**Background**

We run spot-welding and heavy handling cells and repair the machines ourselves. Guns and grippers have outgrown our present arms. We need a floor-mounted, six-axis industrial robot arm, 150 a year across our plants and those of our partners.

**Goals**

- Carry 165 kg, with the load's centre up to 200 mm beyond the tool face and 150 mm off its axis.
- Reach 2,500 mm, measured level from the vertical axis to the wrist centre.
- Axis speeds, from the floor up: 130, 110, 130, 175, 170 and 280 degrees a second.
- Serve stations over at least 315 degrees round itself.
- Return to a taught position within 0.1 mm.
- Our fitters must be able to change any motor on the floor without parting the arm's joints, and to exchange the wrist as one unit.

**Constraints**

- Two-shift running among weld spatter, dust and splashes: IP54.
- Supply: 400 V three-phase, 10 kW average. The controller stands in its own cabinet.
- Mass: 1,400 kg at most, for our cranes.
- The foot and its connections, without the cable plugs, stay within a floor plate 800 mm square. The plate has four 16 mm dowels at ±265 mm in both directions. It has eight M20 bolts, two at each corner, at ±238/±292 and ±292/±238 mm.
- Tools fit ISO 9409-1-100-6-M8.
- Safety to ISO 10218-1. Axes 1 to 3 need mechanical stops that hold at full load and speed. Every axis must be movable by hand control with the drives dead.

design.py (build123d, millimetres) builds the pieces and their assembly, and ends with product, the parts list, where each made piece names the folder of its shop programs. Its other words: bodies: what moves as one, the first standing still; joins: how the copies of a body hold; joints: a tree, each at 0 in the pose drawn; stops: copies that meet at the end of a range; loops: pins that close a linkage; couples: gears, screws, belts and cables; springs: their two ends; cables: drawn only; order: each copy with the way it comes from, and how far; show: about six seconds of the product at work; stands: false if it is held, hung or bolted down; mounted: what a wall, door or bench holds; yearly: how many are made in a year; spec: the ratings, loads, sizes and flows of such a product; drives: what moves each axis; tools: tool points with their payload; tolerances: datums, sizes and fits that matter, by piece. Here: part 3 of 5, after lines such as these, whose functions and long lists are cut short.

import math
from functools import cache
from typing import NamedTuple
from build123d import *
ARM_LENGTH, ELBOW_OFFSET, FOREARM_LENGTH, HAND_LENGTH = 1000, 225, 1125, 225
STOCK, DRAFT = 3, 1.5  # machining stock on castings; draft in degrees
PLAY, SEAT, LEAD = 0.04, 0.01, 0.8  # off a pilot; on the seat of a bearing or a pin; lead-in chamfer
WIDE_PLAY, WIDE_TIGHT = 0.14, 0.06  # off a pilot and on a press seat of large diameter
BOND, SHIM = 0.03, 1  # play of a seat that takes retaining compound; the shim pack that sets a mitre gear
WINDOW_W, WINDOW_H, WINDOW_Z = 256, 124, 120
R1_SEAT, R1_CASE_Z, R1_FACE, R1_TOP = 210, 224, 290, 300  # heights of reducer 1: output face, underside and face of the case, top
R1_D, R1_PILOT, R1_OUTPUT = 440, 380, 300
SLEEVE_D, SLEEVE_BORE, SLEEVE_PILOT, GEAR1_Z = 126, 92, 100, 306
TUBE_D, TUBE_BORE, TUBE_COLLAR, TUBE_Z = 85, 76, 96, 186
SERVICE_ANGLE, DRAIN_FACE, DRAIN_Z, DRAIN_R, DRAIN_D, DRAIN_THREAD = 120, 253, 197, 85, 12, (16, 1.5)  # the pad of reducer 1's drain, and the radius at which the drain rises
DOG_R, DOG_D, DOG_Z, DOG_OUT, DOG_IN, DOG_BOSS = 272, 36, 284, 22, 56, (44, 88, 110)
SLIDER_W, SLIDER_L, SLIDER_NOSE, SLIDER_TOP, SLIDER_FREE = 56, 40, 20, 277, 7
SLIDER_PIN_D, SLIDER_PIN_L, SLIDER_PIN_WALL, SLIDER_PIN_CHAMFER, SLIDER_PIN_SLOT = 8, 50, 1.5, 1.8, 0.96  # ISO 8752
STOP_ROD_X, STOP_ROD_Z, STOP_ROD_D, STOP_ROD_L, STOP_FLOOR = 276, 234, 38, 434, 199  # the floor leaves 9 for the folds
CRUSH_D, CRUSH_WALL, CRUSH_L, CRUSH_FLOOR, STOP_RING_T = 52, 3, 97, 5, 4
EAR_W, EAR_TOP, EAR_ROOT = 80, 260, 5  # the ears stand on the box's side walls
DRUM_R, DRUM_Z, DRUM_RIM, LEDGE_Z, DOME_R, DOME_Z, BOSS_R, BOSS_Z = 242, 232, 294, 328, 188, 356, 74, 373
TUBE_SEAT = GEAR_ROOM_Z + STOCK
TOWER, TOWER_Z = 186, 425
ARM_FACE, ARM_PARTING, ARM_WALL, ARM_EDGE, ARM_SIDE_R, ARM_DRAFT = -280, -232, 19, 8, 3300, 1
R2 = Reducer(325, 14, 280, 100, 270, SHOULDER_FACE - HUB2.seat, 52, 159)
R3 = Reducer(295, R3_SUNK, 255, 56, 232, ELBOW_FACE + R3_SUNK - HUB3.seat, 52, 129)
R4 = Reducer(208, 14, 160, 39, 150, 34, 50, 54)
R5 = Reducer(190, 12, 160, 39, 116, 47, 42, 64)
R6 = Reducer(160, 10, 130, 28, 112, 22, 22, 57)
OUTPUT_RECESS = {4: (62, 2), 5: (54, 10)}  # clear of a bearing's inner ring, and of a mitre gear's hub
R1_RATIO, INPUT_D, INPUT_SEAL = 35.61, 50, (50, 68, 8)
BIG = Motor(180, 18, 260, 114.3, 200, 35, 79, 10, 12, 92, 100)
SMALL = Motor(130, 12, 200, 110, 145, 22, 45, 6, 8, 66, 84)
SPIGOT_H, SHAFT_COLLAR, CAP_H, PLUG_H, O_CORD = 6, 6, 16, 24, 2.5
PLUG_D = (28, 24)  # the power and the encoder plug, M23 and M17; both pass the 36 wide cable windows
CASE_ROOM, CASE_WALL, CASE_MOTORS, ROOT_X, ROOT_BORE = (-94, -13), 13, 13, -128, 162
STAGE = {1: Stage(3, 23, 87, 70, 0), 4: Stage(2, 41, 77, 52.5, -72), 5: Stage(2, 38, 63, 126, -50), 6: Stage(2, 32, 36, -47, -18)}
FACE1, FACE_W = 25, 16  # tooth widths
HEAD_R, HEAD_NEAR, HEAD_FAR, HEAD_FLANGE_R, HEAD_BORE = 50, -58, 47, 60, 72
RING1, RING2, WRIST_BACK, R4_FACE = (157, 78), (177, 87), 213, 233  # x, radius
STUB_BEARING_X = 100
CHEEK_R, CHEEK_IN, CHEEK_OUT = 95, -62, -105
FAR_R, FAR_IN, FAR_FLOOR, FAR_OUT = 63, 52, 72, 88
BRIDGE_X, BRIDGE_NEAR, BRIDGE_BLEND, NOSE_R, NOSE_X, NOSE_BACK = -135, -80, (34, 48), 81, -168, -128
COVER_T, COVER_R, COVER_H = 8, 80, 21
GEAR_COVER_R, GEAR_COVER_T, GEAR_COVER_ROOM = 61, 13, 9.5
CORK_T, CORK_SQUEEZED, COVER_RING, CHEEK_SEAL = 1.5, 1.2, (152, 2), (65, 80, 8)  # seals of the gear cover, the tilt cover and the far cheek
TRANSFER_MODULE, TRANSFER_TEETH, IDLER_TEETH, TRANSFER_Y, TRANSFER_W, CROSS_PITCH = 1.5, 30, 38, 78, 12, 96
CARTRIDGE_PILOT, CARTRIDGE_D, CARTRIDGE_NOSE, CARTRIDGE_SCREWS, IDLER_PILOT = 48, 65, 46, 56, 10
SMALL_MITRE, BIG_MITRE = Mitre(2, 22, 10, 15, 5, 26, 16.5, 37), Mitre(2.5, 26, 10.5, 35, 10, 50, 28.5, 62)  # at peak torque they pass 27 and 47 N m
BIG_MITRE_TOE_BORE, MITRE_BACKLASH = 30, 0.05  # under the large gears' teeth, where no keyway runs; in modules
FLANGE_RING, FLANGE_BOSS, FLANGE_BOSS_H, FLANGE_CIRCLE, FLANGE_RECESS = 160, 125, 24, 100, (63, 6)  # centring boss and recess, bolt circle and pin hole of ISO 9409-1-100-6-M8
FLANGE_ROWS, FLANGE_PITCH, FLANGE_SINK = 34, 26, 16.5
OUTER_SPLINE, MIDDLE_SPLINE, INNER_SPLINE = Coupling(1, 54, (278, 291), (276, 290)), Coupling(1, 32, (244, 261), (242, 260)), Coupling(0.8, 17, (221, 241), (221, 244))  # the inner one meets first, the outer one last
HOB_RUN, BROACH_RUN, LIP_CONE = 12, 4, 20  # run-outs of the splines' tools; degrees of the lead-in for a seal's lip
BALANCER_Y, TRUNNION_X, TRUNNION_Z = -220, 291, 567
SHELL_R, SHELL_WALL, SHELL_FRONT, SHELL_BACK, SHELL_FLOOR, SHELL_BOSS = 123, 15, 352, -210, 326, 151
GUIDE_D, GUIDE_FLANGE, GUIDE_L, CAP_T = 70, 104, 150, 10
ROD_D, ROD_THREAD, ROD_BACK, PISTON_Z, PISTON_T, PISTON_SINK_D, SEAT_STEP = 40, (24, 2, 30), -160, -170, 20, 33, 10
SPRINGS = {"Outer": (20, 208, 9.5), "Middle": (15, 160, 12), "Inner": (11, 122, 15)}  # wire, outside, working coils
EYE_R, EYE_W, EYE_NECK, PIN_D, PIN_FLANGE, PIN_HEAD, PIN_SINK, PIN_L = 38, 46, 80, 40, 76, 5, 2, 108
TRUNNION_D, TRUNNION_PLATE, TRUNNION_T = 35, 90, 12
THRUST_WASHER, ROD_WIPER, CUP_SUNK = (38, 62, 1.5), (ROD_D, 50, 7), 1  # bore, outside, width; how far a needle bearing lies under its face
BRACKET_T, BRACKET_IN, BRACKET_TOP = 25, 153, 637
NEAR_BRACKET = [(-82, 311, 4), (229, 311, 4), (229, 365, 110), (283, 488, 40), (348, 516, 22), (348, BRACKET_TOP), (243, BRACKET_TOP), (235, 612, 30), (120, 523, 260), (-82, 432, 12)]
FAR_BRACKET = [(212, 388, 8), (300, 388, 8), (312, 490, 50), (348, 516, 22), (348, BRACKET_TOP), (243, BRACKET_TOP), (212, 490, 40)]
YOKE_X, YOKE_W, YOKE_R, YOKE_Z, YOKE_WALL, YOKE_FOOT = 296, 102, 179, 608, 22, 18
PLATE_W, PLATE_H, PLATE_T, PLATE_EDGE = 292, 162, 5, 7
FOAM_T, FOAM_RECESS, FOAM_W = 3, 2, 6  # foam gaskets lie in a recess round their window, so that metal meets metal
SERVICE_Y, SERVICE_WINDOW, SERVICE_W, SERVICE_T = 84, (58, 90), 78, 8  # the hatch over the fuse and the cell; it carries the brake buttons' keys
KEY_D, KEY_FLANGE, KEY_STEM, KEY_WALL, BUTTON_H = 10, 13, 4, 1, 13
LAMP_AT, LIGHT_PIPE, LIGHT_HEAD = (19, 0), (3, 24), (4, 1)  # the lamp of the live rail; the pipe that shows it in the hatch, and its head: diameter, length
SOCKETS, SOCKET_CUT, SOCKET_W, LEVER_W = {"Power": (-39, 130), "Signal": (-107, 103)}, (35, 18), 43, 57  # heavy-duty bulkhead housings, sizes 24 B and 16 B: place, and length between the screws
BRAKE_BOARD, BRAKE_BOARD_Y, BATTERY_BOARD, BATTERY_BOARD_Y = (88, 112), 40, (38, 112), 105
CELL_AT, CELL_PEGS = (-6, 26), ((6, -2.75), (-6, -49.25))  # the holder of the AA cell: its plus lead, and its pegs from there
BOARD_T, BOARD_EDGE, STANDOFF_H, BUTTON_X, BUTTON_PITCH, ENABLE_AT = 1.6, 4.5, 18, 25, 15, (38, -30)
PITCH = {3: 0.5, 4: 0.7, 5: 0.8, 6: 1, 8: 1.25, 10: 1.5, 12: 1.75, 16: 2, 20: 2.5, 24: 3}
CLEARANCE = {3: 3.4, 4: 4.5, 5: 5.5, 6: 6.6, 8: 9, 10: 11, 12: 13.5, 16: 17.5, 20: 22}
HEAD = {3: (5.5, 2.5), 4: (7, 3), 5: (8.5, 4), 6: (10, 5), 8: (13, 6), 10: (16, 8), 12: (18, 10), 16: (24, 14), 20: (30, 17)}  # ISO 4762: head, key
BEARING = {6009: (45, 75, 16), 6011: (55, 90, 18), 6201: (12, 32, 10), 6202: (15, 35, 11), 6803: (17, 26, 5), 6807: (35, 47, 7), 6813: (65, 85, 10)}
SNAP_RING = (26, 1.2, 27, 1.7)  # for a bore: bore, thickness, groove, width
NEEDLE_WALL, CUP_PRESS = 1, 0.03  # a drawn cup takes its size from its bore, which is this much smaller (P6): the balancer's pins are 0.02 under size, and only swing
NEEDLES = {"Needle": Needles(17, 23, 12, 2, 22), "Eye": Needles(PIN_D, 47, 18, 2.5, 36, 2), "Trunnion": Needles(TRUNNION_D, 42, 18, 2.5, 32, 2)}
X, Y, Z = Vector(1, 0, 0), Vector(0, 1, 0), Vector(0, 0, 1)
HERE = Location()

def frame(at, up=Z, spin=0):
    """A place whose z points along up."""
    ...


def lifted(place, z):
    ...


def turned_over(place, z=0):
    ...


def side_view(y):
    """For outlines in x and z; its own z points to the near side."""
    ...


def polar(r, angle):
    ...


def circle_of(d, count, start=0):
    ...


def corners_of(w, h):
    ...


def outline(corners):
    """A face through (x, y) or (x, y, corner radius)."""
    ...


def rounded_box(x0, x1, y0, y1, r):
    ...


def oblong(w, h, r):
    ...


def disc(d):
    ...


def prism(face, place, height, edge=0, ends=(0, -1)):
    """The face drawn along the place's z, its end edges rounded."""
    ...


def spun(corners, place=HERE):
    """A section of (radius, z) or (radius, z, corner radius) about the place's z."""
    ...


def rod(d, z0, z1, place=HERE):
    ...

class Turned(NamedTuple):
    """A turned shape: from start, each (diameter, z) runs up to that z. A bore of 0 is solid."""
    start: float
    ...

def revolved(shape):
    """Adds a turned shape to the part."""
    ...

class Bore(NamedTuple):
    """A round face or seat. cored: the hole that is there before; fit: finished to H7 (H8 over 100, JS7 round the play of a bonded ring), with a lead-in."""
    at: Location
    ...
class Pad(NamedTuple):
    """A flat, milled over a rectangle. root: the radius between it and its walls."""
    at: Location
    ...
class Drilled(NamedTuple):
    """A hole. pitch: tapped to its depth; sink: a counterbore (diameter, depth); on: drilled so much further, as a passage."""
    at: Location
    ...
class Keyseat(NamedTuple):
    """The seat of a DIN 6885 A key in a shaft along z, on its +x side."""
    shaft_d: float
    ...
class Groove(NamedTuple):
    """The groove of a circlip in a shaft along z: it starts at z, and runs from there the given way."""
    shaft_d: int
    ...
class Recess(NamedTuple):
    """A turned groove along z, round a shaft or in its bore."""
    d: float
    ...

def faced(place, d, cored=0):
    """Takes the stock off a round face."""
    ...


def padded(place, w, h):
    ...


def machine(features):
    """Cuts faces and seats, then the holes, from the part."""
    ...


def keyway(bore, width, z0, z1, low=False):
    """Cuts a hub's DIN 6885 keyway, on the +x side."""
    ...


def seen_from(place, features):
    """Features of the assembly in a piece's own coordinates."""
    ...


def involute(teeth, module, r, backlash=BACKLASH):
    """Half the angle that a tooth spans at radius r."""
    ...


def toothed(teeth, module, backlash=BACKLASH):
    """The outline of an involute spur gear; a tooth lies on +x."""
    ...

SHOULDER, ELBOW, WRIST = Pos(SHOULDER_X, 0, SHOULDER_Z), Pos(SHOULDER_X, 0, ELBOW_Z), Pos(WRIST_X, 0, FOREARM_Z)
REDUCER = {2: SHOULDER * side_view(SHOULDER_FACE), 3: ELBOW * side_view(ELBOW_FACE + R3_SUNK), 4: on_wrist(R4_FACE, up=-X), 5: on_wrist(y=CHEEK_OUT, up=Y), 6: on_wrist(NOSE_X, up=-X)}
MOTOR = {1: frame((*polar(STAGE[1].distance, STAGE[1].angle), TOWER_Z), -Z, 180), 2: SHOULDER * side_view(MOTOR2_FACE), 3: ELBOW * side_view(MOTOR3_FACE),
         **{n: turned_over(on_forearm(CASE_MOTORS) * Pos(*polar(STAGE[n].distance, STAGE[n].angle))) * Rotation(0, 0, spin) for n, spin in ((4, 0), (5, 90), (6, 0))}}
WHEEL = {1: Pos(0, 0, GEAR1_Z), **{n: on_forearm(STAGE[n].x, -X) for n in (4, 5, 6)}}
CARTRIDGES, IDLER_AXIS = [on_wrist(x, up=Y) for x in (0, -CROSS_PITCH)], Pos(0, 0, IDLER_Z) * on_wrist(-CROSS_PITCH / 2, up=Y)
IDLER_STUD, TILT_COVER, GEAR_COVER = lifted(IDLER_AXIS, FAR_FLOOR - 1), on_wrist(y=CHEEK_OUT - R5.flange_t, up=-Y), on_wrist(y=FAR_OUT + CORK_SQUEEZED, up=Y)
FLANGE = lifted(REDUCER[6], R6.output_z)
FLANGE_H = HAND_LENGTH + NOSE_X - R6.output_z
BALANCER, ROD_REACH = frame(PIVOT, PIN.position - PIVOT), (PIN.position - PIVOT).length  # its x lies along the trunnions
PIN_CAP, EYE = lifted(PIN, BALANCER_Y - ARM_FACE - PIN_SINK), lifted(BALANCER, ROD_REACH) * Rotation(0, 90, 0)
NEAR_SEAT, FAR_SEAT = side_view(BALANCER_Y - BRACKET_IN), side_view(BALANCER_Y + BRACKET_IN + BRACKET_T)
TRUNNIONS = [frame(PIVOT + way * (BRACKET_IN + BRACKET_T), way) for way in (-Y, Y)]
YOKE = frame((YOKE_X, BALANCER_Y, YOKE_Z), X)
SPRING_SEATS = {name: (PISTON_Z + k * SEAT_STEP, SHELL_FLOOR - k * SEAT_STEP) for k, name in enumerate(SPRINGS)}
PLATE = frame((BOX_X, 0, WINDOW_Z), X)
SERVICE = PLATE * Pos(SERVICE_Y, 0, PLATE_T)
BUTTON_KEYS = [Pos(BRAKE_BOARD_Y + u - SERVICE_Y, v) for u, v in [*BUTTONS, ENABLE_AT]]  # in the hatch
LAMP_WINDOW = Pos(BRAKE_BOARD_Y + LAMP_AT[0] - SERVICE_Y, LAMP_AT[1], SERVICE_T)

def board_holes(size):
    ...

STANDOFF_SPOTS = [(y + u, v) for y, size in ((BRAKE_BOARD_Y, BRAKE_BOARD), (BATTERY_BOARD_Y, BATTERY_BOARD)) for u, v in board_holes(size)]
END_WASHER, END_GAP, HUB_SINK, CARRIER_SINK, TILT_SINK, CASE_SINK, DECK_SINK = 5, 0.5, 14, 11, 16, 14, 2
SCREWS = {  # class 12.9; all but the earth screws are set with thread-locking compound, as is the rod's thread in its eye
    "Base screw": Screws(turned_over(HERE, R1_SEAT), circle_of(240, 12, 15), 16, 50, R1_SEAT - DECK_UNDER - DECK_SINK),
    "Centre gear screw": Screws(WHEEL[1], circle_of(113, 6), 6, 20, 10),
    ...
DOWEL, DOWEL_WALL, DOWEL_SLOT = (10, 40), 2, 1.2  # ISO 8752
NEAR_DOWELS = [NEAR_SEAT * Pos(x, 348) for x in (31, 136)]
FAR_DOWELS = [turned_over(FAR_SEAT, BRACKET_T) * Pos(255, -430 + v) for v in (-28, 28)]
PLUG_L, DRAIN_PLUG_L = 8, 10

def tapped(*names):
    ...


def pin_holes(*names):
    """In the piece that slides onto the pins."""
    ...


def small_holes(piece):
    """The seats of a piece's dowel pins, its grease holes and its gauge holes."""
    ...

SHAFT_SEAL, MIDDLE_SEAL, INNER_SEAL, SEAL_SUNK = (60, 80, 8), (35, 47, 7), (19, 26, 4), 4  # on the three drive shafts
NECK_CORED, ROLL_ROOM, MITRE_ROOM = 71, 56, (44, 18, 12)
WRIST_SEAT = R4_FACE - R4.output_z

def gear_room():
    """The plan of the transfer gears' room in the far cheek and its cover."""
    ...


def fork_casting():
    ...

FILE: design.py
FORK_CUTS = [
    faced(side_view(CHEEK_OUT), 2 * CHEEK_R + 4, R5.body_d - 2 * STOCK), Bore(side_view(CHEEK_OUT), R5.body_d, CHEEK_IN - CHEEK_OUT, R5.body_d - 2 * STOCK, True),
    padded(frame((-34, FAR_OUT, 0), Y), 216, 2 * FAR_R + 12), Bore(frame((0, FAR_FLOOR, 0), Y), BEARING[6813][1] + BOND, BEARING[6813][2], CHEEK_SEAL[1] - 2 * STOCK, True),
    Bore(frame((0, FAR_FLOOR - BEARING[6813][2], 0), Y), CHEEK_SEAL[1], CHEEK_SEAL[2], CHEEK_SEAL[1] - 2 * STOCK, True),
    Bore(frame((-CROSS_PITCH, FAR_FLOOR, 0), Y), CARTRIDGE_D + 1, FAR_FLOOR - HEAD_FAR), Bore(frame((-CROSS_PITCH, HEAD_FAR, 0), Y), CARTRIDGE_PILOT, HEAD_FAR - MITRE_ROOM[1], 0, True),
    Bore(frame((-CROSS_PITCH, MITRE_ROOM[1], 0), Y), MITRE_ROOM[0], MITRE_ROOM[1] - MITRE_ROOM[2]),
    Bore(WRIST.inverse() * lifted(IDLER_STUD, 1), 16, 1), Bore(WRIST.inverse() * IDLER_STUD, IDLER_PILOT, 5, 0, True),
    faced(frame((NOSE_X, 0, 0), -X), 2 * NOSE_R + 4, R6.body_d - 2 * STOCK), Bore(frame((NOSE_X, 0, 0), -X), R6.body_d, R6.body_l + 1, ROLL_ROOM, True),
    *seen_from(WRIST, [*tapped("Tilt cover screw", "Cartridge 2 screw", "Gear cover screw", "Nose screw"), *SCREWS["Idler screw"].tapped(17), *small_holes("Wrist fork")]),
]


def make_fork():
    with BuildPart() as fork:
        add(fork_casting())
        machine(FORK_CUTS)
    return fork.part


# ================================================================ balancer
def shell_outside(front=SHELL_FRONT + STOCK, back=SHELL_BACK - STOCK):
    return spun([(0, back), (SHELL_R, back), (SHELL_R, front, 7), (0, front)])


@cache
def shell_casting():
    inside = SHELL_R - SHELL_WALL
    seats = [p for k, (wire, d, _) in enumerate(SPRINGS.values()) for p in ((d / 2 - wire - 1.5, SHELL_FLOOR - k * SEAT_STEP), (d / 2 - wire - 2, SHELL_FLOOR - (k + 1) * SEAT_STEP))]
    with BuildPart() as body:
        add(shell_outside())
        for way in (1, -1):
            add(spun([(0, SHELL_R - 12), (34, SHELL_R - 12), (32, SHELL_BOSS + STOCK), (0, SHELL_BOSS + STOCK)], frame((0, 0, 0), X * way)))
        add(spun([(0, SHELL_BACK - 10), (inside - 2, SHELL_BACK - 10), (inside - 2, SHELL_BACK + 10), (inside, SHELL_BACK + 16), (inside, SHELL_FLOOR, 3), *seats, (GUIDE_D / 2 - STOCK, seats[-1][1]), (GUIDE_D / 2 - STOCK, SHELL_FRONT + 10), (0, SHELL_FRONT + 10)]), mode=Mode.SUBTRACT)
        for r0, r1 in ((56, 80), (88, 108)):  # the two sunk rings of the front wall
            add(spun([(r0 - 1, SHELL_FRONT + 5), (r0 + 3, SHELL_FRONT - 8, 4), (r1 - 3, SHELL_FRONT - 8, 4), (r1 + 1, SHELL_FRONT + 5)]), mode=Mode.SUBTRACT)
    return body.part


CAP_PILOT, ROD_BUSH = 2 * (SHELL_R - SHELL_WALL) + 2, (ROD_D, 44, 40)  # bore, outside, length
TRUNNION_IN = CUP_SUNK + NEEDLES["Trunnion"].length  # from the boss's face to the inner end of its bearing
SHELL_BOSSES = [frame(X * way * SHELL_BOSS, X * way) for way in (1, -1)]
SHELL_CUTS = [
    faced(Pos(0, 0, SHELL_FRONT), 2 * SHELL_R + 4, GUIDE_D - 2 * STOCK), Bore(Pos(0, 0, SHELL_FRONT), GUIDE_D, SHELL_FRONT - SHELL_FLOOR + 3 * SEAT_STEP + 1, GUIDE_D - 2 * STOCK, True),
    faced(turned_over(HERE, SHELL_BACK), 2 * SHELL_R + 4, CAP_PILOT - 6), Bore(turned_over(HERE, SHELL_BACK), CAP_PILOT, 8, CAP_PILOT - 6, True),
    *[cut for p in SHELL_BOSSES for cut in (faced(p, 68), Bore(p, NEEDLES["Trunnion"].d - CUP_PRESS, TRUNNION_IN + 3, 0, True))],
    *seen_from(BALANCER, tapped("Guide screw", "Cap screw")),
]


def make_shell():
    with BuildPart() as shell:
        add(shell_casting())
        machine(SHELL_CUTS)
    return shell.part


@cache
def yoke_casting():
    with BuildPart() as body:
        with BuildSketch() as arch:
            Circle(YOKE_R + 1)
            with Locations((0, 4)):
                Circle(YOKE_R - YOKE_WALL - 1, mode=Mode.SUBTRACT)
            with Locations((0, BRACKET_TOP - YOKE_Z - STOCK)):
                Rectangle(400, 400, align=(Align.CENTER, Align.MAX), mode=Mode.SUBTRACT)
        extrude(arch.sketch, YOKE_W / 2, both=True, taper=1)
        fillet(body.edges().filter_by(GeomType.CIRCLE).filter_by(lambda e: abs(e.center().Z) > 1), 3)
    return body.part


YOKE_CUTS = seen_from(YOKE, [*[Pad(frame((YOKE_X, BALANCER_Y + way * (BRACKET_IN + BRACKET_T / 2), BRACKET_TOP - STOCK - 2), -Z), YOKE_W + 20, 44, STOCK + 2) for way in (1, -1)], 
                             *[hole._replace(sink=(18, 52)) for hole in SCREWS["Yoke screw"].cleared(52)]])


def make_yoke():
    with BuildPart() as yoke:
        add(yoke_casting())
        machine(YOKE_CUTS)
    return yoke.part


TRUNNION_SEAT = THRUST_WASHER[0]


def bracket_cuts(side, seat, dowels, trunnion):
    yoke = tapped("Yoke screw")
    return seen_from(seat, [Bore(trunnion, TRUNNION_SEAT, BRACKET_T + 0.5, 0, True), *SCREWS[f"{side} bracket screw"].cleared(12), *SCREWS[f"{side} trunnion screw"].tapped(BRACKET_T + 4),
                            *[Drilled(lifted(p, BRACKET_T), DOWEL[0], BRACKET_T + 1, reamed=True) for p in dowels], *(yoke[:4] if side == "Near" else yoke[4:])])


NEAR_BRACKET_CUTS = bracket_cuts("Near", NEAR_SEAT, NEAR_DOWELS, TRUNNIONS[0])
FAR_BRACKET_CUTS = bracket_cuts("Far", FAR_SEAT, FAR_DOWELS, TRUNNIONS[1])


def make_near_bracket():
    with BuildPart() as bracket:
        extrude(outline(NEAR_BRACKET), BRACKET_T)
        machine(NEAR_BRACKET_CUTS)
    return bracket.part


def make_far_bracket():
    with BuildPart() as bracket:
        extrude(outline(FAR_BRACKET), BRACKET_T)
        machine(FAR_BRACKET_CUTS)
    return bracket.part


def turned_piece(shape, cuts=()):
    with BuildPart() as piece:
        revolved(shape)
        machine(cuts)
    return piece.part


TRUNNION_OUT = BRACKET_IN + BRACKET_T - SHELL_BOSS  # from the plate to the boss's face
TRUNNION = Turned(-TRUNNION_OUT - TRUNNION_IN, [(TRUNNION_D - PLAY / 2, -BRACKET_T - THRUST_WASHER[2]), (TRUNNION_SEAT - PLAY / 2, 0), (118, TRUNNION_T)], cones={-TRUNNION_OUT - TRUNNION_IN: TRUNNION_D - 1})
TRUNNION_CUTS = [*seen_from(TRUNNIONS[0], SCREWS["Near trunnion screw"].cleared()), Drilled(Pos(0, 0, TRUNNION_T), 10, PLUG_L + 3, 1, on=-TRUNNION.start)]  # grease goes in behind the bearing, and out by its lip


def trunnion_plate():
    return oblong(TRUNNION_PLATE, TRUNNION_PLATE, 18)


def make_trunnion():
    with BuildPart() as trunnion:
        revolved(TRUNNION)
        extrude(trunnion_plate(), 100, both=True, mode=Mode.INTERSECT)
        machine(TRUNNION_CUTS)
    return trunnion.part


EYE_PIN = Turned(-PIN_L, [(PIN_D - PLAY / 2, 0), (PIN_FLANGE, PIN_HEAD)], cones={-PIN_L: PIN_D - 3})
PIN_MIDDLE = BALANCER_Y - ARM_FACE - PIN_SINK
EYE_PIN_CUTS = [*seen_from(PIN_CAP, SCREWS["Pin screw"].cleared()), Drilled(Pos(0, 0, PIN_HEAD), 10, PLUG_L + 3, 1, on=PIN_MIDDLE - 4),  # the plug's thread also takes a puller
                Drilled(frame((0, PIN_D / 2, -PIN_MIDDLE), Y), 4, PIN_D / 2)]  # grease comes out between the two bearings
GUIDE_FACE = SHELL_FRONT + CAP_T
GUIDE = Turned(SHELL_FRONT - GUIDE_L, [(GUIDE_D - PLAY, SHELL_FRONT), (GUIDE_FLANGE, GUIDE_FACE)],
               [(ROD_BUSH[1], SHELL_FRONT - GUIDE_L + ROD_BUSH[2]), (ROD_D + 2, GUIDE_FACE - ROD_WIPER[2] - ROD_BUSH[2]), (ROD_BUSH[1], GUIDE_FACE - ROD_WIPER[2]), (ROD_WIPER[1], GUIDE_FACE)])
GUIDE_CUTS = seen_from(BALANCER, SCREWS["Guide screw"].cleared())
SHELL_CAP = Turned(-6, [(CAP_PILOT - WIDE_PLAY, 0), (2 * SHELL_R, CAP_T)], chamfer=1)
SHELL_CAP_CUTS = [*seen_from(SCREWS["Cap screw"].face, SCREWS["Cap screw"].cleared(6)),
                  Drilled(Pos(0, 0, CAP_T), 12, CAP_T + 10, PITCH[12])]  # the vent; a jack screw in it takes the springs' preload off the eye pin
PISTON = Turned(PISTON_Z - PISTON_T, [(SPRINGS["Outer"][1], PISTON_Z), *[(d - 2 * wire - 2, PISTON_Z + (k + 1) * SEAT_STEP) for k, (wire, d, _) in enumerate(SPRINGS.values())]],
                [(PISTON_SINK_D, ROD_BACK - PISTON_T), (CLEARANCE[20], ROD_BACK), (ROD_D, PISTON_Z + 3 * SEAT_STEP)])
ROD_L = ROD_REACH - EYE_NECK - ROD_BACK
PISTON_ROD = Turned(0, [(ROD_D - PLAY, ROD_L), (ROD_THREAD[0], ROD_L + ROD_THREAD[2])], chamfer=1.5)
ROD_RELIEF = (ROD_THREAD[0] - 3, ROD_L, ROD_L + 4)
PISTON_ROD_CUTS = [Drilled(turned_over(HERE), 20, 40, PITCH[20])]
EYE_LAND, EYE_IN = PIN_D + 4, CUP_SUNK + NEEDLES["Eye"].length  # the shoulder between the two bearings: its bore, and how far under the faces it lies
EYE_CUTS = [*[Bore(lifted(p, EYE_W / 2), NEEDLES["Eye"].d - CUP_PRESS, EYE_IN, cored, True) for p, cored in ((HERE, 0), (turned_over(HERE), EYE_LAND))],
            Bore(Pos(0, 0, EYE_W / 2 - EYE_IN), EYE_LAND, EYE_W - EYE_IN + 0.5), Drilled(frame((EYE_NECK, 0, 0), X), ROD_THREAD[0], ROD_THREAD[2] + 4, ROD_THREAD[1])]


def make_eye_pin():
    return turned_piece(EYE_PIN, EYE_PIN_CUTS)


def make_rod_guide():
    return turned_piece(GUIDE, GUIDE_CUTS)


def make_shell_cap():
    return turned_piece(SHELL_CAP, SHELL_CAP_CUTS)


def make_piston():
    return turned_piece(PISTON)


def make_piston_rod():
    with BuildPart() as piston_rod:
        revolved(PISTON_ROD)
        add(spun([(ROD_RELIEF[0] / 2, ROD_RELIEF[1]), (ROD_D, ROD_RELIEF[1]), (ROD_D, ROD_RELIEF[2]), (ROD_RELIEF[0] / 2, ROD_RELIEF[2])]), mode=Mode.SUBTRACT)
        machine(PISTON_ROD_CUTS)
    return piston_rod.part


def eye_outline():
    return outline([(-EYE_R, -EYE_R, EYE_R - 1), (16, -EYE_R, 40), (EYE_NECK, -EYE_W / 2, 3), (EYE_NECK, EYE_W / 2, 3), (16, EYE_R, 40), (-EYE_R, EYE_R, EYE_R - 1)])


def make_rod_eye():
    with BuildPart() as eye:
        extrude(eye_outline(), EYE_W / 2, both=True)
        machine(EYE_CUTS)
    return eye.part


def spring_length(name):
    return SPRING_SEATS[name][1] - SPRING_SEATS[name][0]

def make_spring(name):
    wire, d, _ = SPRINGS[name]
    return turned_piece(Turned(0, [(d, spring_length(name))], [(d - 2 * wire, spring_length(name))], 0))


# ================================================================ gears and shafts
class Gear(NamedTuple):
    """A spur gear on a turned blank. keyed: the bore, the key's width and where the keyway runs."""
    module: float
    teeth: int
    z0: float
    z1: float
    blank: Turned
    keyed: tuple = ()
    cuts: list = ()


def tip(module, teeth):
    return module * (teeth + 2)


def pinion(n, motor, z0, width, hub):
    stage, end = STAGE[n], motor.shaft_l + END_GAP
    blank = Turned(SHAFT_COLLAR, [(hub, z0), (tip(stage.module, stage.pinion), z0 + width)], [(motor.shaft_d, end), (motor.shaft_d + 9, z0 + width)])
    return Gear(stage.module, stage.pinion, z0, z0 + width, blank, (motor.shaft_d, motor.key, SHAFT_COLLAR, end))


def wheel(n, bore, key, hub, recess=()):
    """A slip fit with a key and retaining compound of medium strength."""
    stage, length = STAGE[n], hub[-1][1]
    blank = Turned(0, [(tip(stage.module, stage.wheel), FACE_W), *hub], [*[recess] * bool(recess), (bore, length)], 0.3)
    return Gear(stage.module, stage.wheel, 0, FACE_W, blank, (bore, key, 0, length))


TRANSFER_END = TRANSFER_Y + TRANSFER_W
IDLER_PRESS = 0.02  # the idler's bore is N6, because its bearing's outer ring turns under the load
GROOVES = {"Outer shaft": Groove(55, 6.5), "Middle shaft": Groove(35, 6), "Inner shaft": Groove(15, 3)}
BIG_MITRE_KEY, SMALL_MITRE_KEY = Keyseat(BIG_MITRE.bore, 50, BIG_MITRE.key, 22, True), Keyseat(SMALL_MITRE.bore, 26.5, SMALL_MITRE.key, 18)
CROSS_SHAFT = Turned(SMALL_MITRE.toe - 0.5, [(BEARING[6202][0] + SEAT, TRANSFER_Y - 1), (20, TRANSFER_Y), (tip(TRANSFER_MODULE, TRANSFER_TEETH), TRANSFER_END)], chamfer=0.3)
GEARS = {
    "Centre gear": Gear(STAGE[1].module, STAGE[1].wheel, 0, FACE1, Turned(0, [(tip(STAGE[1].module, STAGE[1].wheel), FACE1)], [(SLEEVE_PILOT, 10), (224, FACE1)], 0.3), (), seen_from(WHEEL[1], SCREWS["Centre gear screw"].cleared())),
    "Axis 1 pinion": pinion(1, BIG, TOWER_Z - GEAR1_Z - FACE1 - 2, FACE1 + 4, 56),
    **{f"Axis {n} pinion": pinion(n, SMALL, CASE_MOTORS - STAGE[n].x - 1, FACE_W + 2, 40) for n in (4, 5, 6)},
    "Axis 4 wheel": wheel(4, 55, 6, [(66, 34)], (72, GROOVES["Outer shaft"].z)), "Axis 5 wheel": wheel(5, 35, 6, [(46, 20), (38, 22)]), "Axis 6 wheel": wheel(6, 15, 5, [(30, 24), (19, 26)], (26, GROOVES["Inner shaft"].z)),
    "Cross shaft": Gear(TRANSFER_MODULE, TRANSFER_TEETH, TRANSFER_Y, TRANSFER_END, CROSS_SHAFT, (), [SMALL_MITRE_KEY]),
    "Idler gear": Gear(TRANSFER_MODULE, IDLER_TEETH, TRANSFER_Y, TRANSFER_END,
                       Turned(TRANSFER_Y, [(tip(TRANSFER_MODULE, IDLER_TEETH), TRANSFER_END)], [(28, TRANSFER_END - BEARING[6201][2]), (BEARING[6201][1] - IDLER_PRESS, TRANSFER_END)], 0.3)),
}


def make_gear(name):
    gear = GEARS[name]
    core = gear.module * (gear.teeth - 3)
    with BuildPart() as part:
        revolved(gear.blank._replace(outside=[(min(d, core), z) for d, z in gear.blank.outside]))
        if gear.keyed:
            keyway(*gear.keyed)
        machine(gear.cuts)
        add(prism(Face(toothed(gear.teeth, gear.module).outer_wire(), [Wire.make_circle(core / 2 - 1.5)]), Pos(0, 0, gear.z0), gear.z1 - gear.z0))
    return part.part


def end_washer(motor):
    return Turned(0, [(motor.shaft_d + 7, END_WASHER)], [(CLEARANCE[motor.end_tap], END_WASHER)])


def make_end_washer(motor):
    return turned_piece(end_washer(motor))


CABLE_TUBE = Turned(TUBE_Z, [(TUBE_D, TUBE_SEAT - 6), (TUBE_COLLAR, TUBE_SEAT), (TUBE_D + WIDE_TIGHT, BOSS_Z + 2)], [(TUBE_BORE, BOSS_Z + 2)], 1.5, cones={TUBE_Z: TUBE_D - 4.5})  # the lead-in of ISO 6194-1 for its seal
OUTER_REAR, MIDDLE_REAR, INNER_REAR = STAGE[4].x, STAGE[5].x + 6, STAGE[6].x  # rear ends, from the elbow
OUTER_FRONT, MIDDLE_FRONT, INNER_FRONT, STUB_FRONT = OUTER_SPLINE.male[0], MIDDLE_SPLINE.male[0], INNER_SPLINE.female[0], 38  # front ends, from the wrist centre
OUTER_L, MIDDLE_L, INNER_L = (FOREARM_LENGTH + rear - front for rear, front in ((OUTER_REAR, OUTER_FRONT), (MIDDLE_REAR, MIDDLE_FRONT), (INNER_REAR, INNER_FRONT)))
# Each shaft is located by its bearing at the elbow, and is free to slide in its spline. Its seal's track is induction-hardened and plunge-ground.
# The middle and the inner shaft are straightened to a run-out of 0.2 at mid-length, so that they whirl clear of each other
OUTER_NECK, MIDDLE_NECK = (Recess(spline.neck, end - HOB_RUN, end) for spline, length in ((OUTER_SPLINE, OUTER_L), (MIDDLE_SPLINE, MIDDLE_L)) for end in [length + spline.male[0] - spline.male[1]])
TRACK_L, INNER_HEAD, ROLL_BEARING_X = 22, 38, 203
OUTER_SHAFT = Turned(0, [(55 - BOND, 34), (BEARING[6011][0] + SEAT, 52), (SHAFT_SEAL[0], 52 + TRACK_L), (62, OUTER_NECK.z0 - TRACK_L), (SHAFT_SEAL[0], OUTER_NECK.z0), (OUTER_SPLINE.tip, OUTER_L)],
                     [(BEARING[6807][1] + BOND, BEARING[6807][2]), (44, OUTER_L - MIDDLE_SEAL[2] - 1), (MIDDLE_SEAL[1] - BOND, OUTER_L)], 0.4, 0.5, {52: SHAFT_SEAL[0] - 1.5, OUTER_NECK.z0: OUTER_SPLINE.tip})
MIDDLE_SHAFT = Turned(0, [(35 - BOND, 28), (BEARING[6807][0] + SEAT, 35), (38, MIDDLE_NECK.z0 - TRACK_L), (MIDDLE_SEAL[0], MIDDLE_NECK.z0), (MIDDLE_SPLINE.tip, MIDDLE_L)],
                      [(BEARING[6803][1] + BOND, BEARING[6803][2]), (24, MIDDLE_L - INNER_SEAL[2] - 1), (INNER_SEAL[1] - BOND, MIDDLE_L)], 0.5, 1, {MIDDLE_NECK.z0: MIDDLE_SPLINE.tip})
INNER_SHAFT = Turned(0, [(15 - BOND, 26), (BEARING[6803][0] + SEAT, 31), (20, INNER_L - INNER_HEAD), (INNER_SEAL[0], INNER_L)], chamfer=0.3, cones={INNER_L: INNER_SEAL[0] - 2})
INNER_SPLINE_L = INNER_SPLINE.female[1] - INNER_SPLINE.female[0]
INNER_SOCKET = Drilled(Pos(0, 0, INNER_L), INNER_SPLINE.bore, INNER_SPLINE_L + BROACH_RUN)
SNAP_X, STUB_END = ROLL_BEARING_X + BEARING[6803][2], MIDDLE_SPLINE.female[1]
TILT_STUB = Turned(STUB_FRONT, [(BIG_MITRE.bore, BIG_MITRE.back), (43, STUB_BEARING_X - 2), (BEARING[6009][0] + SEAT, STUB_BEARING_X + BEARING[6009][2]), (52, WRIST_SEAT - BEARING[6009][2]), (BEARING[6009][0] + SEAT, WRIST_SEAT + 1), (40, STUB_END)],
                   [(NEEDLES["Needle"].d - SEAT, STUB_FRONT + NEEDLES["Needle"].length + 1), (21, ROLL_BEARING_X), (BEARING[6803][1] + BOND, SNAP_X + 5), (MIDDLE_SPLINE.bore, STUB_END)])
TILT_RECESSES = [Recess(SNAP_RING[2], SNAP_X, SNAP_X + SNAP_RING[1] + 0.1, True), Recess(MIDDLE_SPLINE.tip + 1.5, MIDDLE_SPLINE.female[0] - BROACH_RUN, MIDDLE_SPLINE.female[0], True)]
ROLL_NECK = Recess(INNER_SPLINE.neck, INNER_SPLINE.male[0] - HOB_RUN, INNER_SPLINE.male[0])
ROLL_STUB = Turned(SMALL_MITRE.toe - 0.5, [(SMALL_MITRE.bore, SMALL_MITRE.back), (NEEDLES["Needle"].bore, STUB_FRONT + NEEDLES["Needle"].length + 3), (19, ROLL_BEARING_X), (BEARING[6803][0] + SEAT, ROLL_NECK.z0),
                                           (INNER_SPLINE.tip, INNER_SPLINE.male[1])], chamfer=0.3)
KEYSEATS = {
    "Outer shaft": [Keyseat(55, 21, 6, 18)], "Middle shaft": [Keyseat(35, 16.5, 6, 18)], "Inner shaft": [Keyseat(15, 13.5, 5, 18)],
    "Tilt stub": [BIG_MITRE_KEY], "Reducer 5 input": [BIG_MITRE_KEY], "Roll stub": [SMALL_MITRE_KEY], "Reducer 6 input": [SMALL_MITRE_KEY], "Cross shaft": [SMALL_MITRE_KEY],
}
CARTRIDGE_SEATS = (SMALL_MITRE.back, TRANSFER_Y - 1 - BEARING[6202][2])
CARTRIDGE = Turned(SMALL_MITRE.back, [(CARTRIDGE_PILOT - PLAY / 2, HEAD_FAR), (CARTRIDGE_D + SEAT, FAR_FLOOR), (CARTRIDGE_NOSE, TRANSFER_Y - 1)],
                   [(BEARING[6202][1] + BOND, CARTRIDGE_SEATS[0] + BEARING[6202][2]), (31, CARTRIDGE_SEATS[1]), (BEARING[6202][1] + BOND, TRANSFER_Y - 1)],
                   cones={HEAD_FAR: CARTRIDGE_D - 3})  # it enters the cheek seal against the lip; a land stays outside the screws' holes
CARTRIDGE_CUTS = seen_from(CARTRIDGES[0], SCREWS["Cartridge 1 screw"].cleared())
STUD_TOP = TRANSFER_END - FAR_FLOOR + 1
STUD = Turned(-4.5, [(IDLER_PILOT - PLAY / 2, 0), (15, STUD_TOP - BEARING[6201][2]), (BEARING[6201][0] + SEAT, STUD_TOP - 0.2)], [(CLEARANCE[6], STUD_TOP - 0.2)], 0.3)


def hexagon(across):
    return outline(circle_of(across / math.cos(math.radians(30)), 6))


def male_spline(spline, z0, z1):
    """Hobs the teeth on a shaft's end; the spline's play comes off them."""
    extrude(Pos(0, 0, z0) * (disc(spline.tip + 4) - toothed(spline.teeth, spline.module, 2 * PLAY / spline.module)), z1 - z0, dir=Z, mode=Mode.SUBTRACT)


def female_spline(spline, z0, z1):
    extrude(Pos(0, 0, z0) * toothed(spline.teeth, spline.module, 0), z1 - z0, dir=Z, mode=Mode.SUBTRACT)


def make_cable_tube():
    return turned_piece(CABLE_TUBE)


def make_outer_shaft():
    with BuildPart() as shaft:
        revolved(OUTER_SHAFT)
        machine([*KEYSEATS["Outer shaft"], GROOVES["Outer shaft"], OUTER_NECK])
        male_spline(OUTER_SPLINE, OUTER_NECK.z1 - 1, OUTER_L + 1)
    return shaft.part


def make_middle_shaft():
    with BuildPart() as shaft:
        revolved(MIDDLE_SHAFT)
        machine([*KEYSEATS["Middle shaft"], GROOVES["Middle shaft"], MIDDLE_NECK])
        male_spline(MIDDLE_SPLINE, MIDDLE_NECK.z1 - 1, MIDDLE_L + 1)
    return shaft.part


def make_inner_shaft():
    with BuildPart() as shaft:
        revolved(INNER_SHAFT)
        machine([*KEYSEATS["Inner shaft"], GROOVES["Inner shaft"], INNER_SOCKET])
        female_spline(INNER_SPLINE, INNER_L - INNER_SPLINE_L, INNER_L + 1)
    return shaft.part


def make_tilt_stub():
    with BuildPart() as stub:
        revolved(TILT_STUB)
        machine([*KEYSEATS["Tilt stub"], *TILT_RECESSES])
        female_spline(MIDDLE_SPLINE, MIDDLE_SPLINE.female[0] - 1, STUB_END + 1)
    return stub.part


def make_roll_stub():
    with BuildPart() as stub:
        revolved(ROLL_STUB)
        machine([*KEYSEATS["Roll stub"], ROLL_NECK])
        male_spline(INNER_SPLINE, ROLL_NECK.z1 - 1, INNER_SPLINE.male[1] + 1)
    return stub.part


def make_cartridge():
    return turned_piece(CARTRIDGE, CARTRIDGE_CUTS)


def make_idler_stud():
    return turned_piece(STUD)


# ================================================================ axis 1 stop
STOP_DOG = Turned(-DOG_IN, [(DOG_D + WIDE_TIGHT, DOG_OUT)], chamfer=1.5)
STOP_SHAFT = Turned(-STOP_ROD_L / 2, [(STOP_ROD_D - WIDE_PLAY, STOP_ROD_L / 2)], chamfer=1)  # greased
CRUSH_TUBE = Turned(0, [(CRUSH_D, CRUSH_L)], [(CRUSH_D - CRUSH_WALL, 12), (CRUSH_D - 2 * CRUSH_WALL, CRUSH_L - CRUSH_FLOOR), (STOP_ROD_D, CRUSH_L)], 0.3)  # the thin end starts the first fold
STOP_ROD_CUTS = [Drilled(frame((STOP_ROD_D / 2, 0, 0), X), SLIDER_PIN_D, STOP_ROD_D + 1, reamed=True)]
SLIDER_CUTS = [Bore(Pos(0, 0, SLIDER_L / 2), STOP_ROD_D, SLIDER_L + 0.5, 0, True), Drilled(frame((SLIDER_W / 2, 0, 0), X), SLIDER_PIN_D, SLIDER_W + 1, reamed=True),
               *[Pad(frame((0, EAR_TOP - STOP_ROD_Z + 15, way * SLIDER_L / 2), Z * way), SLIDER_W + 26, 30, (SLIDER_L - SLIDER_NOSE) / 2, 2) for way in (1, -1)]]


def make_stop_dog():
    return turned_piece(STOP_DOG)


def make_stop_rod():
    return turned_piece(STOP_SHAFT, STOP_ROD_CUTS)


def make_crush_tube():
    return turned_piece(CRUSH_TUBE)


def slider_outline():
    """Its flat underside keeps it upright."""
    return rounded_box(-SLIDER_W / 2, SLIDER_W / 2, STOP_FLOOR + 0.3 - STOP_ROD_Z, SLIDER_TOP - STOP_ROD_Z, EAR_ROOT)


def make_stop_slider():
    with BuildPart() as slider:
        extrude(slider_outline(), SLIDER_L / 2, both=True)
        machine(SLIDER_CUTS)
    return slider.part


def stop_ring_outline():
    return disc(CRUSH_D) - disc(STOP_ROD_D)


def make_stop_ring():
    with BuildPart() as ring:
        extrude(stop_ring_outline(), STOP_RING_T)
    return ring.part


# ================================================================ covers, tool flange, connector plate, boards
SIDE_COVER = Turned(0, [(R5.flange_d, COVER_T), (2 * COVER_R, COVER_H)], [(COVER_RING[0] + 2 * COVER_RING[1], 0.75 * COVER_RING[1]), (2 * COVER_R - 14, COVER_H - PLUG_L), (0, COVER_H)], 1, 0.3)
SIDE_COVER_CUTS = [*[Drilled(Pos(x, y, COVER_T), CLEARANCE[8], COVER_T + 1.5) for x, y in SCREWS["Tilt cover screw"].spots], *seen_from(TILT_COVER, small_holes("Tilt cover"))]
GEAR_COVER_CUTS = seen_from(GEAR_COVER, SCREWS["Gear cover screw"].cleared(5))
TOOL_FLANGE = Turned(-4, [(FLANGE_RING, FLANGE_H - FLANGE_BOSS_H), (FLANGE_BOSS - PLAY, FLANGE_H)], [(R6.output_d, 0), (0, FLANGE_H - FLANGE_RECESS[1]), (FLANGE_RECESS[0], FLANGE_H)], 1.5, 0.5)
TOOL_FLANGE_CUTS = [*seen_from(FLANGE, [*SCREWS["Flange screw"].cleared(FLANGE_SINK), *pin_holes("Flange"), *small_holes("Tool flange")]),
                    *[Drilled(Pos(x, y, FLANGE_H), 8, 14, PITCH[8]) for x, y in circle_of(FLANGE_CIRCLE, 6)], Drilled(Pos(0, FLANGE_CIRCLE / 2, FLANGE_H), 8, 10, reamed=True)]
PLATE_TAPS = seen_from(PLATE, [hole for name in ("Socket screw", "Service screw") for hole in SCREWS[name].tapped(PLATE_T + 2)])
SERVICE_CUTS = [Pad(turned_over(HERE), *[size + 2 * FOAM_W for size in SERVICE_WINDOW], FOAM_RECESS), *seen_from(SERVICE, SCREWS["Service screw"].cleared()),
                *[Drilled(lifted(p, SERVICE_T), KEY_D, SERVICE_T - FOAM_RECESS + 0.5) for p in BUTTON_KEYS], Drilled(LAMP_WINDOW, LIGHT_PIPE[0] + 0.1, SERVICE_T - FOAM_RECESS + 0.5)]
STANDOFF_D, STANDOFF_TAP = 4.2, 8


def make_tilt_cover():
    return turned_piece(SIDE_COVER, SIDE_COVER_CUTS)


def gear_cover_outline():
    return outline([(GEAR_COVER_R, -GEAR_COVER_R, GEAR_COVER_R - 4), (GEAR_COVER_R, GEAR_COVER_R, GEAR_COVER_R - 4), (BRIDGE_X, GEAR_COVER_R, 14), (BRIDGE_X, -GEAR_COVER_R, 14)])


def make_gear_cover():
    with BuildPart() as cover:
        extrude(gear_cover_outline(), GEAR_COVER_T)
        extrude(gear_room(), GEAR_COVER_ROOM, mode=Mode.SUBTRACT)
        machine(GEAR_COVER_CUTS)
    return cover.part


def gear_gasket_outline():
    with BuildSketch() as gasket:
        add(gear_cover_outline())
        add(gear_room(), mode=Mode.SUBTRACT)
        with Locations(*SCREWS["Gear cover screw"].spots):
            Circle(CLEARANCE[5] / 2, mode=Mode.SUBTRACT)
    return gasket.face()


def make_gear_gasket():
    with BuildPart() as gasket:
        extrude(gear_gasket_outline(), CORK_T)
    return gasket.part


def make_tool_flange():
    return turned_piece(TOOL_FLANGE, TOOL_FLANGE_CUTS)


def plate_blank():
    with BuildSketch() as plate:
        RectangleRounded(PLATE_W, PLATE_H, 6)
        with Locations(*SCREWS["Plate screw"].spots):
            Circle(CLEARANCE[6] / 2, mode=Mode.SUBTRACT)
        for y, length in SOCKETS.values():
            with Locations((y, 0)):
                RectangleRounded(SOCKET_CUT[0], length - SOCKET_CUT[1], 2, mode=Mode.SUBTRACT)
        with Locations((SERVICE_Y, 0)):
            RectangleRounded(*SERVICE_WINDOW, 10, mode=Mode.SUBTRACT)
    return plate.face()


PLATE_CUTS = [*PLATE_TAPS, *[Drilled(Pos(u, v, PLATE_T), STANDOFF_D, PLATE_T + 1, reamed=True) for u, v in STANDOFF_SPOTS]]


def make_connector_plate():
    with BuildPart() as plate:
        extrude(plate_blank(), PLATE_T)
        machine(PLATE_CUTS)
    return plate.part


def foam_outline(w, h):
    """Round a window, and just inside its recess."""
    return oblong(w + 2 * FOAM_W - 0.4, h + 2 * FOAM_W - 0.4, 10) - oblong(w, h, 10)


def make_plate_gasket():
    with BuildPart() as gasket:
        extrude(foam_outline(WINDOW_W, WINDOW_H), FOAM_T)
    return gasket.part


def make_service_gasket():
    with BuildPart() as gasket:
        extrude(foam_outline(*SERVICE_WINDOW), FOAM_T)
    return gasket.part


def service_outline():
    return oblong(SERVICE_W, PLATE_H, 6)


def make_service_cover():
    with BuildPart() as cover:
        extrude(service_outline(), SERVICE_T)
        machine(SERVICE_CUTS)
    return cover.part


def board_outline(size):
    with BuildSketch() as board:
        Rectangle(*size)
        with Locations(*board_holes(size)):
            Circle(1.6, mode=Mode.SUBTRACT)
    return board.face()


def make_brake_board():
    with BuildPart() as board:
        extrude(board_outline(BRAKE_BOARD), BOARD_T)
    return board.part


def make_battery_board():
    with BuildPart() as board:
        extrude(board_outline(BATTERY_BOARD), BOARD_T)
        with Locations(CELL_AT), Locations(*CELL_PEGS):
            Hole(1.3)
    return board.part


# ================================================================ bought parts
def journal(motor):
    return motor.shaft_d + 7


def motor_plugs(motor):
    """Where the power and the encoder lead enter, in the motor's coordinates."""
    return [Vector(motor.side / 2 + PLUG_H, 0, -motor.length + z) for z in (85, 28)]


def make_motor_stator(motor):
    with BuildPart() as stator:
        with BuildSketch():
            RectangleRounded(motor.side, motor.side, motor.side / 12)
            with Locations(*circle_of(motor.bolts, 4, 45)):
                Circle(CLEARANCE[motor.end_tap] / 2, mode=Mode.SUBTRACT)
        extrude(amount=-motor.flange_t)
        with BuildSketch(Plane.XY.offset(-motor.flange_t)):
            Rectangle(motor.side, motor.side)
            with Locations(*corners_of(motor.side, motor.side)):
                Circle(round(0.215 * motor.side), mode=Mode.SUBTRACT)
        extrude(amount=motor.flange_t - motor.length)
        add(rod(motor.spigot - PLAY, 0, SPIGOT_H))
        for plug, d in zip(motor_plugs(motor), PLUG_D):
            add(spun([(0, 0), (d / 2 - 3, 0), (d / 2 - 3, -12), (d / 2, -12), (d / 2, -PLUG_H - 1), (0, -PLUG_H - 1)], frame(plug, X)))
        bore, air_gap, back = journal(motor) / 2 + 0.05, motor.rotor_d / 2 + 0.6, -motor.length
        add(spun([(0, SPIGOT_H), (bore, SPIGOT_H), (bore, -36), (air_gap, -36), (air_gap, back + 70), (bore, back + 70), (bore, back + 50), (motor.cap_d / 2 - 4, back + 50), (motor.cap_d / 2 - 4, back), (0, back)]), mode=Mode.SUBTRACT)
    return stator.part


def make_motor_rotor(motor):
    back = -motor.length
    with BuildPart() as rotor:
        revolved(Turned(back + 2, [(journal(motor), back + 71), (motor.rotor_d, -37), (journal(motor), SHAFT_COLLAR), (motor.shaft_d, motor.shaft_l)]))
        add(Keyseat(motor.shaft_d, (motor.shaft_l + SHAFT_COLLAR) / 2, motor.key, motor.shaft_l - 15).tool())  # the key that it comes with
        machine(rotor_taps(motor))
    return rotor.part


def rotor_taps(motor):
    return [Drilled(Pos(0, 0, motor.shaft_l), motor.end_tap, 2.2 * motor.end_tap, PITCH[motor.end_tap])]


def make_motor_brake(motor):
    return turned_piece(Turned(14 - motor.length, [(motor.cap_d - 8, 50 - motor.length)], [(journal(motor) + 0.4, 50 - motor.length)]))


def make_motor_encoder(motor):
    back = -motor.length
    return turned_piece(Turned(back - CAP_H, [(motor.cap_d, back), (motor.cap_d - 8, back + 12)], [(0, back), (journal(motor) + 1, back + 12)], 2))


REDUCER_TAPS = {
    "1 output": tapped("Base screw"), "1 input": tapped("Centre gear screw"),
    "2 output": seen_from(REDUCER[2], tapped("Shoulder hub screw", "Shoulder inner screw")), "3 output": seen_from(REDUCER[3], tapped("Elbow hub screw", "Elbow inner screw")),
    "6 output": seen_from(REDUCER[6], tapped("Flange screw")),
}
R1_RACE, SIZES = R1_OUTPUT + 20, {2: R2, 3: R3, 4: R4, 5: R5, 6: R6}


def journalled(bore, z, end, shaft=False):
    """A reducer's input shaft, or its bore: from z on, its bearing keeps it both ways."""
    gap = 0.05 * shaft
    return [(bore - 2 * gap, z + gap), (bore + 8 - 2 * gap, z + 16 - gap), (bore - 2 * gap, end)]


def make_reducer_1_case():
    return turned_piece(Turned(R1_CASE_Z, [(R1_D, R1_FACE), (R1_PILOT - PLAY, R1_TOP - 2)], [(R1_OUTPUT + 0.1, R1_SEAT + 30), (R1_RACE + 0.1, R1_FACE - 10), (R1_OUTPUT + 0.1, R1_TOP - 2)]),
                        [*SCREWS["Turntable screw"].cleared(CASE_SINK), *pin_holes("Turntable")])


def make_reducer_1_output():
    return turned_piece(Turned(R1_SEAT, [(R1_OUTPUT - PLAY, R1_SEAT + 30.05), (R1_RACE, R1_FACE - 10.05), (R1_OUTPUT, R1_TOP)], [(SLEEVE_BORE, R1_SEAT + 30), *journalled(SLEEVE_D, R1_SEAT + 50, R1_TOP)]),
                        [*REDUCER_TAPS["1 output"], *small_holes("Reducer 1 output"), Drilled(Pos(*polar(DRAIN_R, SERVICE_ANGLE), R1_TOP), DRAIN_D, R1_TOP - R1_SEAT)])  # the way of the grease through it


def make_reducer_1_input():
    return turned_piece(Turned(R1_SEAT + 30.05, [*journalled(SLEEVE_D, R1_SEAT + 50, GEAR1_Z, True), (SLEEVE_PILOT - PLAY, GEAR1_Z + 5)], [(SLEEVE_BORE, GEAR1_Z + 5)]), REDUCER_TAPS["1 input"])


def reducer_parts(n):
    """The case and the output of reducers 2 to 6; the output runs in the case's own main bearings."""
    r = SIZES[n]
    back, front = (-r.flange_t, r.body_l) if n == 5 else (-r.body_l, r.flange_t)
    steps = [(r.flange_d, 0), (r.body_d - PLAY, front)] if n == 5 else [(r.body_d - PLAY, 0), (r.flange_d, front)]
    core, neck = (r.body_d - 50, -8) if n < 4 else (r.output_d, front - 8)
    race = min(core + 8, r.body_d - 5) if n > 3 else core + 16
    shoulder = [(core, 0)] * (n < 4)
    case = Turned(back, steps, [(core + 0.1, back + 8), (race + 0.1, neck), *[(d + 0.1, z) for d, z in shoulder], (r.output_d + 0.1, front)])
    spigot = [(HEAD_BORE - PLAY, r.output_z + 5)] if n == 5 else []
    end, (recess, sunk) = r.output_z + 5 * bool(spigot), OUTPUT_RECESS.get(n, (0, 0))
    bore = [*journalled(r.bore, back + 16, end - sunk), *[(recess, end)] * bool(sunk)] if n > 3 else [(r.bore, end)]
    return case, Turned(back, [(core, back + 8.05), (race, neck - 0.05), *[(d, z + 0.05) for d, z in shoulder], (r.output_d - PLAY, r.output_z), *spigot], bore)


def make_reducer_case(n):
    joint = {2: "Shoulder case", 3: "Elbow case", 4: "Collar", 5: "Tilt cover", 6: "Nose"}[n]
    held = SCREWS[joint + " screw"]
    return turned_piece(reducer_parts(n)[0], seen_from(REDUCER[n], [*held.cleared(max(SIZES[n].flange_t - held.grip, 0)), *pin_holes(joint)]))


def make_reducer_output(n):
    holes = {4: [*SCREWS["Wrist screw"].cleared(CARRIER_SINK), *pin_holes("Wrist")], 5: [*SCREWS["Tilt screw"].cleared(TILT_SINK), *pin_holes("Tilt")]}
    return turned_piece(reducer_parts(n)[1], [*seen_from(REDUCER[n], holes.get(n) or small_holes(f"Reducer {n} output")), *REDUCER_TAPS.get(f"{n} output", [])])


def make_input_gear(n):
    """Comes with reducer 2 or 3, bored for the motor's shaft."""
    end = (MOTOR[n].position - REDUCER[n].position).length + 22
    with BuildPart() as gear:
        revolved(Turned(SHAFT_COLLAR, [(INPUT_D, end)], [(BIG.shaft_d, BIG.shaft_l), (CLEARANCE[12], BIG.shaft_l + END_WASHER + END_GAP), (22, end)]))
        keyway(BIG.shaft_d, BIG.key, SHAFT_COLLAR, BIG.shaft_l)
    return gear.part


def make_reducer_4_input():
    """A hollow sleeve, along z from the wrist centre; it comes splined for the outer shaft."""
    with BuildPart() as sleeve:
        back, (floor, mouth) = R4_FACE + R4.body_l, OUTER_SPLINE.female
        revolved(Turned(WRIST_SEAT + 8, [*journalled(R4.bore, back - 32, back + 1, True), (68, mouth)], [(R4.bore - 8, floor), (OUTER_SPLINE.bore, mouth)]))
        female_spline(OUTER_SPLINE, floor, mouth + 1)
    return sleeve.part


def make_reducer_5_input():
    with BuildPart() as shaft:
        revolved(Turned(STUB_FRONT, [(BIG_MITRE.bore, BIG_MITRE.back), *journalled(R5.bore, -CHEEK_OUT + R5.flange_t - 32, -CHEEK_OUT + 6, True)]))
        machine(KEYSEATS["Reducer 5 input"])
    return shaft.part


def make_reducer_6_input():
    with BuildPart() as shaft:
        revolved(Turned(SMALL_MITRE.toe - 0.5, [(SMALL_MITRE.bore, SMALL_MITRE.back), *journalled(R6.bore, -NOSE_X - CROSS_PITCH - R6.body_l + 16, -NOSE_X - CROSS_PITCH + 14, True)]))
        machine(KEYSEATS["Reducer 6 input"])
    return shaft.part


def make_mitre_gear(mitre):
    """A stock mitre gear along +z from its cone point, bored F7; a tooth lies on +x."""
    (module, teeth, face, _, key, hub, toe, _), bore, back = mitre, mitre.bore + BOND, mitre.back - SHIM
    cone = module * teeth / math.sqrt(2)
    small = 1 - face / cone
    point = lambda h, k=1: (k * (cone + h) / math.sqrt(2), k * (cone - h) / math.sqrt(2))
    flank = []
    for h in (-1.25, -0.6, 0, 0.55, 1.2):
        r, half = cone + h * module, math.pi / (teeth * math.sqrt(2)) - involute(teeth * math.sqrt(2), module, cone + h * module, MITRE_BACKLASH)
        flank.append((r * math.cos(half) - cone, r * math.sin(half)))
    gap = [Vector(point(h)[0], way * t, point(h)[1]) for way in (1, -1) for h, t in flank[::way]]
    cutter = Solid.make_loft([Wire.make_polygon([p * k for p in gap]) for k in (small - 0.1, 1.1)], ruled=True)
    front, heel = (small * cone * math.sqrt(2) - toe, toe), point(-2 * module)
    seat = STUB_FRONT - 0.5 if mitre == BIG_MITRE else toe
    under_teeth = [(bore / 2, seat), (BIG_MITRE_TOE_BORE / 2, seat), (BIG_MITRE_TOE_BORE / 2, toe)] if mitre == BIG_MITRE else [(bore / 2, toe)]
    with BuildPart() as gear:
        add(spun([*under_teeth, front, point(module, small), point(module), heel, (hub / 2, heel[1]), (hub / 2, back), (bore / 2, back)]))
        add([cutter.rotate(Axis.Z, (k + 0.5) * 360 / teeth) for k in range(teeth)], mode=Mode.SUBTRACT)
        keyway(bore, key, seat, back, mitre == BIG_MITRE)
    return gear.part


@cache
def make_screw(size, length):
    head, key = HEAD[size]
    with BuildPart() as screw:
        add(spun([(0, -length), (0.42 * size, -length), (size / 2, 0.08 * size - length), (size / 2, 0), (head / 2, 0), (head / 2, 0.9 * size), (head / 2 - 0.1 * size, size), (0, size)]))
        extrude(Pos(0, 0, size) * hexagon(key), 0.55 * size, dir=-Z, mode=Mode.SUBTRACT)
    return screw.part
